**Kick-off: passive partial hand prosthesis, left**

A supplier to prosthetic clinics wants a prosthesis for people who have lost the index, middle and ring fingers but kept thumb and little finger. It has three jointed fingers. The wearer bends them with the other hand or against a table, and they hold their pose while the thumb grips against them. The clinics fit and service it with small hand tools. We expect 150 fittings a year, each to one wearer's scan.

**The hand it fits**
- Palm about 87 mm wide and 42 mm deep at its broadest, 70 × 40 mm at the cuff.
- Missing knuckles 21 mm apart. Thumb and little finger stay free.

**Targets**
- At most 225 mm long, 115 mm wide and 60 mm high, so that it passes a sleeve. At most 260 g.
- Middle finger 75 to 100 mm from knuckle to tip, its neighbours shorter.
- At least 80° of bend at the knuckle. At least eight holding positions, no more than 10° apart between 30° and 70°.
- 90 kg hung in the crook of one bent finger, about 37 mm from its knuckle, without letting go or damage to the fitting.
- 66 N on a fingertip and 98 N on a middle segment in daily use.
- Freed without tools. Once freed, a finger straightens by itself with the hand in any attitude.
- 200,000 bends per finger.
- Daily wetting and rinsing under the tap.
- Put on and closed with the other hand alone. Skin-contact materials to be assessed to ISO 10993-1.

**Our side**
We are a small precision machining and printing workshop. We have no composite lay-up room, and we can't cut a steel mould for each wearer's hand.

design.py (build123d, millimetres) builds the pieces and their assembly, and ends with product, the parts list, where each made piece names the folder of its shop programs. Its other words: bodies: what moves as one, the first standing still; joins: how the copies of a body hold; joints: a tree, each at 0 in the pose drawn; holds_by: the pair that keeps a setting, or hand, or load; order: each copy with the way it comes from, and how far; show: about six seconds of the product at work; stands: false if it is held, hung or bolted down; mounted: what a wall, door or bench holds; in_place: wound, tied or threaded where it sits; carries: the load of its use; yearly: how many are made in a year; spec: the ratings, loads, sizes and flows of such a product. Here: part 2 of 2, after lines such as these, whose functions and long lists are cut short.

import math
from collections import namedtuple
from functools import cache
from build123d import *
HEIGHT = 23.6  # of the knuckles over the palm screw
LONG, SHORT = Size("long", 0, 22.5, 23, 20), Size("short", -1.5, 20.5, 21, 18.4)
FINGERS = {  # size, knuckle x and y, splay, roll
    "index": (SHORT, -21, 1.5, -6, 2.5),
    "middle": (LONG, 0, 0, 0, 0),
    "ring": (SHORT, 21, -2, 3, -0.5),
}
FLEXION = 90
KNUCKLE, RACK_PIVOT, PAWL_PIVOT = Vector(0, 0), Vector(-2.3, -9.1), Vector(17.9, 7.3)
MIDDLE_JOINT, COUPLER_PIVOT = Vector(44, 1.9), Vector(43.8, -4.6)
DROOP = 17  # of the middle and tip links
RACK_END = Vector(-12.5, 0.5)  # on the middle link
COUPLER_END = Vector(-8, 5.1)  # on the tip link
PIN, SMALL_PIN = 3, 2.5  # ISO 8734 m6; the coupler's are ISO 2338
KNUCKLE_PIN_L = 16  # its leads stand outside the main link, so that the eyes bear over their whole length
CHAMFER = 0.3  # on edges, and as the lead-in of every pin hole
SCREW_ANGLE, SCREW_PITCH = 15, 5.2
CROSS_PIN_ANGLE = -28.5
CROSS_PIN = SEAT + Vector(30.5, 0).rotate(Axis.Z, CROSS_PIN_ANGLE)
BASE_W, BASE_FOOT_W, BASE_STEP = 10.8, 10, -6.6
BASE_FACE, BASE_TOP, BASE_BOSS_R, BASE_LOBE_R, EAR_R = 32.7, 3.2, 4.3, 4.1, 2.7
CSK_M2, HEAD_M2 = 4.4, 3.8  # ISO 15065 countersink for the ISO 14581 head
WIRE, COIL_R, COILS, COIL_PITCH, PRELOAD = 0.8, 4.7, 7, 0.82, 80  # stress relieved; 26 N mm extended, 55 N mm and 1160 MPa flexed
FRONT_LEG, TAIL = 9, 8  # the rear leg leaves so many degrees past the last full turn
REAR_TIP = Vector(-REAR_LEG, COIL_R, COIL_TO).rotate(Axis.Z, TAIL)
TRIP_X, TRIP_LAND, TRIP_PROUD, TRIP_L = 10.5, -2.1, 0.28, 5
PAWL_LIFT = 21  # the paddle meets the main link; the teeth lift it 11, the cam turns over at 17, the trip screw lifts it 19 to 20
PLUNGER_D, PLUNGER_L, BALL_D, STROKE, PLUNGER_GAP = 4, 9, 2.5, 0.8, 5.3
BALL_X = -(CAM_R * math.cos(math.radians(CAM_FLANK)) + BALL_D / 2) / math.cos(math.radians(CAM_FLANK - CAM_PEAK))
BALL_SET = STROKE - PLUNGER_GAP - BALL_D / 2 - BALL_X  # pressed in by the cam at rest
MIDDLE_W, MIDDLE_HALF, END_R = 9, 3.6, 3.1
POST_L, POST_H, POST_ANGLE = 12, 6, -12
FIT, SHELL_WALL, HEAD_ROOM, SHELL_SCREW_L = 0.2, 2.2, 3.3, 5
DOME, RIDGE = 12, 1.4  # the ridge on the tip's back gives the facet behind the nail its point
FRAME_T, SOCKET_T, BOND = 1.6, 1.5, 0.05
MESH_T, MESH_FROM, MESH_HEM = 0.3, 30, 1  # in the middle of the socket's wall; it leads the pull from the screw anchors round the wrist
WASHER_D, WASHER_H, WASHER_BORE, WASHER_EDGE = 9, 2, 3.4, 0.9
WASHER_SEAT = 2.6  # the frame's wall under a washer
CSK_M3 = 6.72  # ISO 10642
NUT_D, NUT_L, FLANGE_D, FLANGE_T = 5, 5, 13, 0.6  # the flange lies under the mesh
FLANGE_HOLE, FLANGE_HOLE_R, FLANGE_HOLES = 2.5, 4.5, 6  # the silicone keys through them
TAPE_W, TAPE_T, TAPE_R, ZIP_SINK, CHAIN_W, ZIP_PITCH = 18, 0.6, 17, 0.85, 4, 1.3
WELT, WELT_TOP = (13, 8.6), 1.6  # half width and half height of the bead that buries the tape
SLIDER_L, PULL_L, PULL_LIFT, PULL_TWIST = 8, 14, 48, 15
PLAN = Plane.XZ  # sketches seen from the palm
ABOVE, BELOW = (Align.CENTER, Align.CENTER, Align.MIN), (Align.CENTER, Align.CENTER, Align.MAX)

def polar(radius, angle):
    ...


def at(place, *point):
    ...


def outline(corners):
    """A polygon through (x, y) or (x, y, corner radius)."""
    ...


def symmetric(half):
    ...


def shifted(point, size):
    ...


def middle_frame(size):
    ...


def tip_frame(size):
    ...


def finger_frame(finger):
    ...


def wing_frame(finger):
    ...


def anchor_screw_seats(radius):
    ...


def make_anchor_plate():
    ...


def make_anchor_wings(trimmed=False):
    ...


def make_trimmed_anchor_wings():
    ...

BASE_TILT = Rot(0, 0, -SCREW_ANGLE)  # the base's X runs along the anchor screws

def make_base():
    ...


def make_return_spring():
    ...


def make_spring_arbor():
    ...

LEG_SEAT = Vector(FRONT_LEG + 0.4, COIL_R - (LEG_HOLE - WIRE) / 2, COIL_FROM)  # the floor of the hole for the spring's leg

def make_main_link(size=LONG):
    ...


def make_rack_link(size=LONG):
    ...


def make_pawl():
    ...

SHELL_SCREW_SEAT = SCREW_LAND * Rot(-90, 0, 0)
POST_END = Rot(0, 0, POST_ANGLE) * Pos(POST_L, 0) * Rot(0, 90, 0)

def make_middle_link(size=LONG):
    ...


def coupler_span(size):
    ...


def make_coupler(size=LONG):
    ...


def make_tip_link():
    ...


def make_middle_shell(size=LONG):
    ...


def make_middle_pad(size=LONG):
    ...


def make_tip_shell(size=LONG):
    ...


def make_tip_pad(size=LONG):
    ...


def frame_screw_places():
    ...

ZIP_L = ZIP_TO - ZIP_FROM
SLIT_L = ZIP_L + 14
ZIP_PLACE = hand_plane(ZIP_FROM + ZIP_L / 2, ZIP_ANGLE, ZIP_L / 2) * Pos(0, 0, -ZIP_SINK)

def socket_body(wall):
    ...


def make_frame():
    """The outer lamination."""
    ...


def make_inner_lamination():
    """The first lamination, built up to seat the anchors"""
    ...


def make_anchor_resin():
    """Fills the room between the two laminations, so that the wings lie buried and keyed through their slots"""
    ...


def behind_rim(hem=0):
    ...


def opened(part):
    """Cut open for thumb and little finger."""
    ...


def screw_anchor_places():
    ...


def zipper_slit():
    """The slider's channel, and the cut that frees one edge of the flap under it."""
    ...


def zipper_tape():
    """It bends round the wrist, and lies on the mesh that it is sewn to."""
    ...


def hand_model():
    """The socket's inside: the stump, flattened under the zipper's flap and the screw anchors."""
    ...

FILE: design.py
@cache
def socket_blank():
    """The socket, with all that lies buried in its wall."""
    with BuildPart() as blank:
        add(socket_body(0))
        for x, drop in ((-ZIP_L, 6), (-ZIP_L / 2 - 1, 0), (SLIT_L / 2, 0)):
            with BuildSketch(Plane(ZIP_PLACE * Pos(x, 0, WELT_TOP - WELT[1] - drop) * Plane.YZ.location)):
                Ellipse(*WELT)
        loft(ruled=True)
        add(hand_model(), mode=Mode.SUBTRACT)
        split(bisect_by=behind_rim())
        add(opened(blank.part), mode=Mode.REPLACE)
        add(zipper_slit(), mode=Mode.SUBTRACT)
    return blank.part


def make_socket_mesh():
    """An open weave: the silicone soaks through it, so the two share their room."""
    with BuildPart() as mesh:
        add(socket_body((SOCKET_T - MESH_T) / 2))
        split(bisect_by=behind_rim(MESH_HEM))
        split(bisect_by=PLAN.offset(-MESH_FROM), keep=Keep.BOTTOM)
        add(socket_body((SOCKET_T + MESH_T) / 2), mode=Mode.SUBTRACT)
        add(opened(mesh.part), mode=Mode.REPLACE)
        add(zipper_slit(), mode=Mode.SUBTRACT)
        with Locations(*screw_anchor_places()):
            Cylinder(NUT_D / 2, NUT_L, align=ABOVE, mode=Mode.SUBTRACT)
    return mesh.part


def make_socket():
    with BuildPart() as socket:
        add(socket_blank())
        add([ZIP_PLACE * zipper_tape(), *copies(screw_anchor_blank(), screw_anchor_places())], mode=Mode.SUBTRACT)
    return socket.part


def screw_anchor_blank():
    with BuildPart() as blank:
        Cylinder(FLANGE_D / 2, FLANGE_T, align=ABOVE)
        Cylinder(NUT_D / 2, NUT_L, align=ABOVE)
        with PolarLocations(FLANGE_HOLE_R, FLANGE_HOLES):
            Hole(FLANGE_HOLE / 2)
    return blank.part


def make_screw_anchor():
    with BuildPart() as nut:
        add(screw_anchor_blank())
        chamfer(nut.edges().sort_by(Axis.Z)[-1], CHAMFER)
        Hole(1.5)  # M3
    return nut.part


def make_frame_washer():
    with BuildPart() as washer:
        Cylinder(WASHER_D / 2, WASHER_H, align=ABOVE)
        fillet(washer.edges().sort_by(Axis.Z)[-1], WASHER_EDGE)
        with Locations((0, 0, WASHER_H)):
            CounterSinkHole(WASHER_BORE / 2, CSK_M3 / 2, counter_sink_angle=90)
    return washer.part


# ---- Bought parts

def make_pin(d, length):
    with BuildPart() as pin:
        Cylinder(d / 2, length, align=ABOVE)
        chamfer(pin.edges().filter_by(GeomType.CIRCLE), d / 10)
    return pin.part


def make_dowel(d, length):
    lead = polar(d / 6, 15)
    return screw_body([(0, 0), (d / 2 - lead.Y, 0), (d / 2, lead.X), (d / 2, length, 0.08 * d), (0, length)])


def screw_body(half_section):
    with BuildPart() as body:
        revolve(PLAN * outline(half_section), Axis.Z)
    return body.part


def socket_screw(half_section, key, depth):
    with BuildPart() as screw:
        add(screw_body(half_section))
        with BuildSketch(Plane.XY.offset(half_section[0][1])):
            RegularPolygon(key / 2, 6, major_radius=False)
        extrude(amount=-depth, mode=Mode.SUBTRACT)
    return screw.part


def make_shell_screw():
    return socket_screw([(0, 1.6), (1.5, 1.6, 0.2), (1.5, 0), (0.8, 0), (0.8, 0.2 - SHELL_SCREW_L), (0.6, -SHELL_SCREW_L), (0, -SHELL_SCREW_L)], 1.5, 0.9)


def make_trip_screw():
    return socket_screw([(0, 0), (1, 0), (1, 0.25 - TRIP_L), (0.75, -TRIP_L), (0, -TRIP_L)], 0.9, 1.9)


def make_frame_screw():
    return socket_screw([(0, 0), (CSK_M3 / 2, 0), (1.5, 1.5 - CSK_M3 / 2), (1.5, -4.7), (1.2, -5), (0, -5)], 2, 1.3)


def make_anchor_screw():
    with BuildPart() as screw:
        add(screw_body([(0, 0), (HEAD_M2 / 2, 0), (HEAD_M2 / 2, (HEAD_M2 - CSK_M2) / 2), (1, 1 - CSK_M2 / 2), (1, -5.8), (0.8, -6), (0, -6)]))
        with BuildSketch():  # T6
            Circle(0.88)
            with PolarLocations(0.95, 6):
                Circle(0.31, mode=Mode.SUBTRACT)
        extrude(amount=-0.7, mode=Mode.SUBTRACT)
    return screw.part


def make_plunger_body():
    r, bore = PLUNGER_D / 2, BALL_D / 2 + 0.05
    with BuildPart() as body:
        add(screw_body([(1.12, 0), (r - 0.3, 0), (r, -0.3), (r, 0.3 - PLUNGER_L), (r - 0.3, -PLUNGER_L), (0, -PLUNGER_L),
                        (0, -5.5), (bore, -5.5), (bore, -0.15), (1.12, -0.15)]))
        with Locations((0, 0, -PLUNGER_L)):
            Box(PLUNGER_D, 0.6, 0.7, align=ABOVE, mode=Mode.SUBTRACT)
    return body.part


def make_plunger_ball():
    with BuildPart() as ball:
        Sphere(BALL_D / 2)
    return ball.part


def make_zipper():
    with BuildPart() as zipper:
        add(zipper_tape())
        with Locations(*[(side * ZIP_PITCH / 4, side * CHAIN_W / 5, TAPE_T) for side in (1, -1)]):
            with GridLocations(ZIP_PITCH, 0, round(ZIP_L / ZIP_PITCH) - 3, 1):
                Box(0.45 * ZIP_PITCH, 0.6 * CHAIN_W, 1, align=ABOVE)
        with Locations(*[(side * (ZIP_L / 2 - 1), 0, TAPE_T) for side in (1, -1)]):
            Box(1.6, CHAIN_W, 1, align=ABOVE)  # box and top stop
    return zipper.part


def make_zipper_slider():
    with BuildPart() as slider:
        extrude(symmetric([(-SLIDER_L / 2, 2.7, 0.6), (1.5, 4, 3), (SLIDER_L / 2, 2.7, 0.6)]), 1.9)
        Box(SLIDER_L, CHAIN_W + 0.1, 1.05, align=ABOVE, mode=Mode.SUBTRACT)
        with BuildSketch(PLAN):
            with Locations((0, 2.9)):
                RectangleRounded(6, 3.4, 1.2)
                RectangleRounded(4.4, 2, 0.6, mode=Mode.SUBTRACT)
        extrude(amount=0.6, both=True)
    return slider.part


def make_zipper_pull():
    with BuildPart() as pull:
        with BuildSketch():
            add(symmetric([(-0.5, 2.9, 1), (PULL_L, 2.1, 1.4)]))
            add(symmetric([(0.5, 1.9, 0.5), (4.4, 1.8, 0.5)]), mode=Mode.SUBTRACT)
            with Locations((PULL_L - 3, 0)):
                SlotOverall(3.6, 1.8, mode=Mode.SUBTRACT)
        extrude(amount=0.5, both=True)
    return pull.part


# ---- Assembly

WORLD = Pos(0, 0, HEIGHT)
SLIDER_PLACE = WORLD * ZIP_PLACE * Pos((ZIP_L - SLIDER_L) / 2, 0, TAPE_T)
PULL_PLACE = SLIDER_PLACE * Pos(0, 0, 2.9) * Rot(0, PULL_LIFT - 180, 0) * Rot(PULL_TWIST, 0, 0)
Finger = namedtuple("Finger", "name size base pawl middle tip")
HAND_FINGERS = [Finger(name, size, *[WORLD * finger_frame(name) * place for place in (Pos(), Pos(shifted(PAWL_PIVOT, size)), middle_frame(size), tip_frame(size))])
                for name, (size, *_) in FINGERS.items()]
INDEX, MIDDLE, RING = HAND_FINGERS
OUTER = (INDEX, RING)


def coupler_place(f):
    span = coupler_span(f.size)
    return f.base * Pos(shifted(COUPLER_PIVOT, f.size)) * Rot(0, 0, math.degrees(math.atan2(span.Y, span.X)))


def pins(d, length, places, make=make_dowel):
    pin = make(d, length)
    return [place * Pos(0, 0, -length / 2) * pin for f in HAND_FINGERS for place in places(f)]


def copies(piece, places):
    return [place * piece for place in places]


if __name__ == "__main__":
    screw_places = [WORLD * place * Pos(0, 0, WASHER_SEAT) for place in frame_screw_places()]
    assembly = Compound(children=[
        WORLD * make_socket(),  # Socket-1
        WORLD * make_socket_mesh(),  # Socket mesh-1
        WORLD * make_frame(),  # Frame-1
        WORLD * make_inner_lamination(),  # Inner lamination-1
        WORLD * make_anchor_resin(),  # Anchor resin-1
        WORLD * ZIP_PLACE * make_zipper(),  # Zipper-1
        SLIDER_PLACE * make_zipper_slider(),  # Zipper slider-1
        PULL_PLACE * make_zipper_pull(),  # Zipper pull-1
        *copies(make_screw_anchor(), [WORLD * place for place in screw_anchor_places()]),  # Screw anchor
        *copies(make_frame_washer(), screw_places),  # Frame washer
        *copies(make_frame_screw(), [place * Pos(0, 0, WASHER_H) for place in screw_places]),  # Frame screw
        *copies(make_anchor_plate(), [f.base for f in HAND_FINGERS]),  # Anchor plate
        MIDDLE.base * make_anchor_wings(),  # Anchor wings-1
        *copies(make_trimmed_anchor_wings(), [WORLD * wing_frame(f.name) for f in OUTER]),  # Trimmed anchor wings
        *copies(make_anchor_screw(), [f.base * seat for f in HAND_FINGERS for seat in anchor_screw_seats(BASE_FACE)]),  # Anchor screw
        *copies(make_base(), [f.base * BASE_TILT.inverse() for f in HAND_FINGERS]),  # Base
        *copies(make_return_spring(), [f.base for f in HAND_FINGERS]),  # Return spring
        *copies(make_spring_arbor(), [f.base for f in HAND_FINGERS]),  # Spring arbor
        MIDDLE.base * make_main_link(LONG),  # Long main link-1
        *copies(make_main_link(SHORT), [f.base for f in OUTER]),  # Short main link
        MIDDLE.base * make_rack_link(LONG),  # Long rack link-1
        *copies(make_rack_link(SHORT), [f.base for f in OUTER]),  # Short rack link
        *copies(make_trip_screw(), [f.base * Pos(TRIP_X + f.size.shift, TRIP_LAND + TRIP_PROUD - TRIP_L) * Rot(90, 0, 0) for f in HAND_FINGERS]),  # Trip screw
        *copies(make_pawl(), [f.pawl for f in HAND_FINGERS]),  # Pawl
        *copies(make_plunger_body(), [f.pawl * Pos(-PLUNGER_GAP, 0) * Rot(0, 90, 0) for f in HAND_FINGERS]),  # Plunger body
        *copies(make_plunger_ball(), [f.pawl * Pos(BALL_X, 0) for f in HAND_FINGERS]),  # Plunger ball
        MIDDLE.middle * make_middle_link(LONG),  # Long middle link-1
        *copies(make_middle_link(SHORT), [f.middle for f in OUTER]),  # Short middle link
        coupler_place(MIDDLE) * make_coupler(LONG),  # Long coupler-1
        *copies(make_coupler(SHORT), [coupler_place(f) for f in OUTER]),  # Short coupler
        *copies(make_tip_link(), [f.tip for f in HAND_FINGERS]),  # Tip link
        *pins(PIN, KNUCKLE_PIN_L, lambda f: [f.base]),  # Knuckle pin
        *pins(PIN, 12, lambda f: [f.pawl]),  # Pawl pin
        *pins(PIN, BASE_FOOT_W, lambda f: [f.base * Pos(RACK_PIVOT)]),  # Ratchet pin
        *pins(PIN, MIDDLE_W, lambda f: [f.middle * Pos(RACK_END), f.middle, f.tip]),  # Link pin
        *pins(SMALL_PIN, 5, lambda f: [coupler_place(f), f.tip * Pos(COUPLER_END)], make_pin),  # Coupler pin
        *pins(SMALL_PIN, 10, lambda f: [f.base * Pos(CROSS_PIN)]),  # Cross pin
        MIDDLE.middle * make_middle_shell(LONG),  # Long middle shell-1
        *copies(make_middle_shell(SHORT), [f.middle for f in OUTER]),  # Short middle shell
        MIDDLE.middle * make_middle_pad(LONG),  # Long middle pad-1
        *copies(make_middle_pad(SHORT), [f.middle for f in OUTER]),  # Short middle pad
        MIDDLE.tip * make_tip_shell(LONG),  # Long tip shell-1
        *copies(make_tip_shell(SHORT), [f.tip for f in OUTER]),  # Short tip shell
        MIDDLE.tip * make_tip_pad(LONG),  # Long tip pad-1
        *copies(make_tip_pad(SHORT), [f.tip for f in OUTER]),  # Short tip pad
        *copies(make_shell_screw(), [seat * Pos(0, 0, SHELL_WALL) for f in HAND_FINGERS for seat in (f.middle * SHELL_SCREW_SEAT, f.tip * POST_END)]),  # Shell screw
    ])


# ---- The product

SIZED = ("main link", "rack link", "middle link", "coupler", "middle shell", "middle pad", "tip shell", "tip pad")
EACH = {"Link pin": 3, "Coupler pin": 2, "Shell screw": 2, "Anchor screw": 2}


def point(place, *local):
    return list(at(place, *local))


def way(place, *local):
    return list((at(place, *local) - place.position).normalized())


def finger_entries(f):
    """One finger's share of each list of the product."""
    def c(piece, nth=1):
        if piece in SIZED:
            return f"{f.size.name.capitalize()} {piece}-{2 if f is RING else 1}"
        return f"{piece}-{HAND_FINGERS.index(f) * EACH.get(piece, 1) + nth}"

    def n(word):
        return word if word == "hand" else f"{f.name} {word}"

    def hinge(name, on, moves, place, **more):
        return {"name": n(name), "type": "hinge", "on": n(on), "moves": n(moves), "at": point(place), "axis": closing, **more}

    def put(names, angle, travel):
        return {"put": names, "from": way(f.base, polar(1, angle)), "travel": travel}

    def move(angle, travel):
        return [travel * v for v in way(f.base, polar(1, angle))]

    def press(*names):
        return {"put": list(names), "from": way(f.base, 0, 0, 1), "travel": 16}

    closing = way(f.base, 0, 0, -1)
    wings = "Anchor wings-1" if f is MIDDLE else f"Trimmed anchor wings-{OUTER.index(f) + 1}"
    return {
        "bodies": [
            (n("proximal"), [c("main link"), c("Knuckle pin"), c("Pawl pin"), c("Coupler pin"), c("Plunger body")]),
            (n("rack"), [c("rack link"), c("Trip screw")]),
            (n("pawl"), [c("Pawl")]),
            (n("ball"), [c("Plunger ball")]),
            (n("medial"), [c("middle link"), c("middle shell"), c("middle pad"), c("Shell screw"), *[c("Link pin", k) for k in (1, 2, 3)]]),
            (n("coupler"), [c("coupler")]),
            (n("distal"), [c("Tip link"), c("tip shell"), c("tip pad"), c("Shell screw", 2), c("Coupler pin", 2)])],
        "joins": [
            [wings, c("Anchor plate"), "weld"],
            [wings, "Inner lamination-1", "glue"], [c("Anchor plate"), "Inner lamination-1", "glue"],
            [wings, "Anchor resin-1", "glue"], [c("Anchor plate"), "Anchor resin-1", "glue"],
            [c("Cross pin"), c("Base"), "press"], [c("Ratchet pin"), c("Base"), "press"], [c("Coupler pin", 2), c("Tip link"), "press"],
            *[[c(pin), c("main link"), "press"] for pin in ("Knuckle pin", "Pawl pin", "Coupler pin")],
            *[[c("Link pin", k), c("middle link"), "press"] for k in (1, 2, 3)],
            [c("middle pad"), c("middle shell"), "overmould"], [c("tip pad"), c("tip shell"), "overmould"]],
        "joints": [
            hinge("knuckle", "hand", "proximal", f.base, range=[0, FLEXION], holds_by=[c("Pawl"), c("rack link")]),  # against opening only
            hinge("rack pivot", "hand", "rack", f.base * Pos(RACK_PIVOT)),
            hinge("middle joint", "proximal", "medial", f.middle),
            hinge("coupler pivot", "proximal", "coupler", coupler_place(f)),
            hinge("end joint", "medial", "distal", f.tip),
            hinge("release", "proximal", "pawl", f.pawl, axis=way(f.base, 0, 0, 1), range=[0, PAWL_LIFT]),
            {"name": n("detent"), "type": "slide", "on": n("proximal"), "moves": n("ball"), "at": point(f.pawl, BALL_X, 0), "axis": way(f.base, -1, 0),
             "range": [-BALL_SET, STROKE - BALL_SET]}],
        "loops": [
            {"between": [n("rack"), n("medial")], "at": point(f.middle, RACK_END), "axis": closing},
            {"between": [n("coupler"), n("distal")], "at": point(f.tip, COUPLER_END), "axis": closing}],
        "stops": [
            {"joint": n("knuckle"), "at": 0, "between": [c("middle link"), c("main link")]},
            {"joint": n("knuckle"), "at": FLEXION, "between": [c("main link"), c("Base")]}],
        "followers": [
            # Past the cam's peak the plunger holds the pawl up, until the horns press it down near full extension
            {"joint": n("release"), "between": [c("Pawl"), c("rack link"), c("Trip screw")], "toward": -1},
            {"joint": n("detent"), "between": [c("Plunger ball"), c("Pawl")], "toward": -1}],
        "springs": [{"copy": c("Return spring"), "from": ["hand", point(f.base, REAR_TIP)],
                     "to": [n("proximal"), point(f.base, FRONT_LEG, COIL_R, LEG_SEAT.Z)]}],
        "tools": [{"on": c("tip pad"), "at": point(f.tip, f.size.tip - DOME, -8.5), "payload_kg": 6.7}],
        "anchors": [
            {"group": n("anchor"), "steps": [{"put": [wings]}, put([c("Anchor plate")], 0, 12)]},
            put([f"@{n('anchor')}"], 0, 25)],
        "fingers": [
            {"group": n("end links"), "steps": [{"put": [c("Tip link")]}, put([c("coupler")], 205, 10), press(c("Coupler pin", 2))]},
            *[{"group": n(f"{part} cover"), "steps": [{"put": [c(f"{part} shell")]}, {"put": [c(f"{part} pad")], "in_place": "poured"}]} for part in ("middle", "tip")],
            {"group": n("spring"), "steps": [{"put": [c("Return spring")]}, press(c("Spring arbor"))]},
            {"group": n("finger"), "steps": [
                {"put": [c("main link")]},
                put([c("Plunger body"), c("Plunger ball")], 180, 20),
                put([c("rack link")], 210, 45),
                put([c("Trip screw")], 270, 10),  # this and the plunger are set on the finished finger, flexed
                put([f"@{n('spring')}"], 180, 15),
                put([c("Base")], 180 + SCREW_ANGLE, 15),
                press(c("Knuckle pin"), c("Ratchet pin"), c("Cross pin")),
                put([c("Pawl")], 90, 15),
                press(c("Pawl pin")),
                put([c("middle link")], 75, 20),
                press(c("Link pin"), c("Link pin", 2)),
                put([f"@{n('end links')}"], 22, 30),
                press(c("Coupler pin"), c("Link pin", 3)),
                {**put([f"@{n('middle cover')}"], -40, 30), "turn": {"at": point(f.tip, -5.5, -25), "axis": closing, "angle": 80}},
                put([c("Shell screw")], 100, 10),
                put([f"@{n('tip cover')}"], POST_ANGLE - DROOP, 25),
                put([c("Shell screw", 2)], POST_ANGLE - DROOP, 18)]},
            {"put": [f"@{n('finger')}"], "turn": {"at": point(f.base, CROSS_PIN), "axis": closing, "angle": 60},  # hooked on, then swung home
             "path": [move(CROSS_PIN_ANGLE - 90, 3), move(-70, 40)]},
            {"put": [c("Anchor screw"), c("Anchor screw", 2)], "path": [move(SCREW_ANGLE, 4.6), move(SCREW_ANGLE + 45, 2.2)]}],
    }


ENTRIES = {f.name: finger_entries(f) for f in HAND_FINGERS}


def gathered(key, fingers=FINGERS):
    return [entry for name in fingers for entry in ENTRIES[name][key]]


def dowel(d, length):
    return {"bought": f"hardened dowel pin {d} m6 x {length}, stainless C1, ISO 8734", "material": "hardened stainless steel", "finish": "stainless steel",
            "grams": round(0.006 * d * d * length, 2)}


ALUMINIUM = {"material": "aluminium 7075-T6", "finish": "aluminium"}
TITANIUM = {"material": "titanium Ti-6Al-4V", "finish": "#9a958e steel"}  # the bore for the middle joint's pin is nitrided
STAINLESS = {"material": "stainless steel 316", "finish": "stainless steel"}
HARDENED = {"material": "stainless steel 420", "finish": "#8d7f76 steel"}
NYLON = {"material": "PA12", "finish": "#1c2320 plastic"}
LAMINATE = {"material": "PA12", "finish": "#121212 paint"}
PAD = {"material": "silicone", "finish": "black rubber"}
MADE = {
    "Socket": {"material": "silicone", "finish": "#58585a rubber"}, "Frame": LAMINATE, "Inner lamination": {**LAMINATE, "finish": "#121212 plastic"},
    "Screw anchor": {**STAINLESS, "threads": [{"male": False, "d": 3, "pitch": 0.5, "from": [0, 0, NUT_L], "to": [0, 0, 0]}]},
    "Frame washer": STAINLESS, "Anchor plate": {**HARDENED, "finish": "stainless steel"}, "Anchor wings": STAINLESS, "Trimmed anchor wings": STAINLESS,
    "Base": ALUMINIUM, "Pawl": HARDENED, "Tip link": ALUMINIUM,
    "Return spring": {"material": "stainless spring steel 301", "finish": "stainless steel"},
    "Spring arbor": {"material": "PTFE", "finish": "black plastic"},
    **{f"{size} {piece}": stuff for size in ("Long", "Short") for piece, stuff in zip(SIZED, (TITANIUM, HARDENED, ALUMINIUM, STAINLESS, NYLON, PAD, NYLON, PAD))},
}
ZIPPER, PLUNGER = "open-end coil zipper no. 3 with locking slider", "ball plunger M4 x 9, slot, stainless, extra light spring 0.6 to 1.6 N, thread lock"
BURIED = ["Socket mesh-1", "Zipper-1", *[f"Screw anchor-{k}" for k in (1, 2, 3)]]
HANG = 880
CROOK = 37  # how far from the knuckle their line passes when they hang in a flexed, locked finger

product = {
    "name": "Partial hand prosthesis with three ratcheting fingers",
    "yearly": 150,
    "pieces": {
        **{name: {"folder": name.lower().replace(" ", "_"), **stuff} for name, stuff in MADE.items()},
        "Knuckle pin": dowel(PIN, KNUCKLE_PIN_L),
        "Pawl pin": dowel(PIN, 12),
        "Ratchet pin": dowel(PIN, BASE_FOOT_W),
        "Link pin": dowel(PIN, MIDDLE_W),  # ordered to length, so that it ends flush on both sides
        "Coupler pin": {"bought": "ISO2338 2.5x5", **STAINLESS},
        "Cross pin": dowel(SMALL_PIN, 10),
        "Shell screw": {"bought": f"ISO4762 M1.6x{SHELL_SCREW_L}", **STAINLESS},  # all screws go in with thread lock
        "Trip screw": {"bought": "ISO4026 M2x5", **STAINLESS},
        "Frame screw": {"bought": "ISO10642 M3x5", **STAINLESS},
        "Anchor screw": {"bought": "countersunk screw ISO 14581 M2 x 6, Torx T6, stainless, thread lock", **STAINLESS, "grams": 0.17,
                         "threads": [{"male": True, "d": 2, "pitch": 0.4, "from": [0, 0, 1 - CSK_M2 / 2], "to": [0, 0, -6]}]},
        "Plunger body": {"bought": PLUNGER, **STAINLESS, "grams": 0.67,
                         "threads": [{"male": True, "d": PLUNGER_D, "pitch": 0.7, "from": [0, 0, -PLUNGER_L], "to": [0, 0, 0]}]},
        "Plunger ball": {"bought": PLUNGER, "material": "hardened stainless steel", "finish": "stainless steel", "grams": 0.064},
        "Anchor resin": {"bought": "two-part structural epoxy, filled", "material": "epoxy", "finish": "#121212 plastic", "grams": 5},
        "Socket mesh": {"bought": "polyester reinforcing mesh, 110 g/m2, cut from the roll", "material": "fabric", "finish": "#58585a plastic", "grams": 1.5},
        "Zipper": {"bought": ZIPPER, "material": "fabric", "finish": "black plastic", "grams": 0.4},
        "Zipper slider": {"bought": ZIPPER, "material": "zinc", "finish": "black paint", "grams": 0.5},
        "Zipper pull": {"bought": ZIPPER, "material": "zinc", "finish": "black paint", "grams": 0.4},
    },
    "bodies": {"hand": [], **dict(gathered("bodies")), "slider": ["Zipper slider-1", "Zipper pull-1"]},  # the pull swings in the slider's eye
    "joins": [*gathered("joins"), ["Anchor resin-1", "Frame-1", "glue"], ["Anchor resin-1", "Inner lamination-1", "glue"],
              ["Socket mesh-1", "Zipper-1", "sew"], *[["Socket-1", name, "overmould"] for name in BURIED]],
    "joints": [*gathered("joints"),
               {"name": "zipper", "type": "slide", "on": "hand", "moves": "slider", "at": point(SLIDER_PLACE), "axis": way(SLIDER_PLACE, -1, 0),
                "range": [0, ZIP_L - SLIDER_L], "holds_by": ["Zipper slider-1", "Zipper-1"]}],
    **{key: gathered(key) for key in ("loops", "stops", "followers", "springs", "tools")},

    "order": [
        {"put": ["Inner lamination-1"]},
        *gathered("anchors", ("index", "ring", "middle")),
        {"put": ["Frame-1"], "path": [[0, -3, 0], [0, -10, -1.5], [0, -80, 0]]},
        {"put": ["Anchor resin-1"], "in_place": "poured"},
        {"group": "socket", "steps": [
            {"put": ["Socket mesh-1"]},
            *[{"put": [f"Screw anchor-{k}"], "from": way(place, 0, 0, -1), "travel": 8} for k, place in enumerate(frame_screw_places(), 1)],
            {"put": ["Zipper-1", "Zipper slider-1", "Zipper pull-1"], "from": way(ZIP_PLACE, 0, 0, 1), "travel": 10},
            {"put": ["Socket-1"], "in_place": "poured"}]},
        {"put": ["@socket"], "from": [0, 1, 0], "travel": 80},  # it goes in folded, and unfolds its screw anchors into the frame's holes
        *[{"put": [f"{piece}-{k}"], "from": way(place, 0, 0, 1), "travel": 8}
          for k, place in enumerate(frame_screw_places(), 1) for piece in ("Frame washer", "Frame screw")],
        *gathered("fingers")],
    "show": [
        {"move": {"index knuckle": 44}, "seconds": 0.9},
        {"move": {"middle knuckle": 55}, "seconds": 0.9},
        {"move": {"ring knuckle": 61}, "seconds": 0.9},
        {"move": {f"{name} knuckle": FLEXION for name in FINGERS}, "seconds": 1.8},
        {"move": {f"{name} knuckle": 0 for name in FINGERS}, "seconds": 1.5}],
    # The hanging load pulls along the hand and opens the knuckle against the pawl's teeth.
    "carries": [{"on": ["Long main link-1"], "newtons": HANG, "way": [0, -1, 0]}],
    "spec": {
        "use": "held, wet",
        "grams": 245,
        "size": [200, 102, 52],
        "loads": [{"on": "Long main link-1", "newtons": HANG, "way": way(MIDDLE.base, 0, 1), "at": point(MIDDLE.base, CROOK, -7)},
                  {"on": "Long tip pad-1", "newtons": 66, "way": way(MIDDLE.tip, 0, 1), "at": point(MIDDLE.tip, LONG.tip - DOME, -8.5)},
                  {"on": "Long middle pad-1", "newtons": 98, "way": way(MIDDLE.middle, 0, 1), "at": point(MIDDLE.middle, LONG.middle / 2, -8.5)}]},
    "stands": False,
    "mounted": ["Socket-1"],  # worn on the hand
}
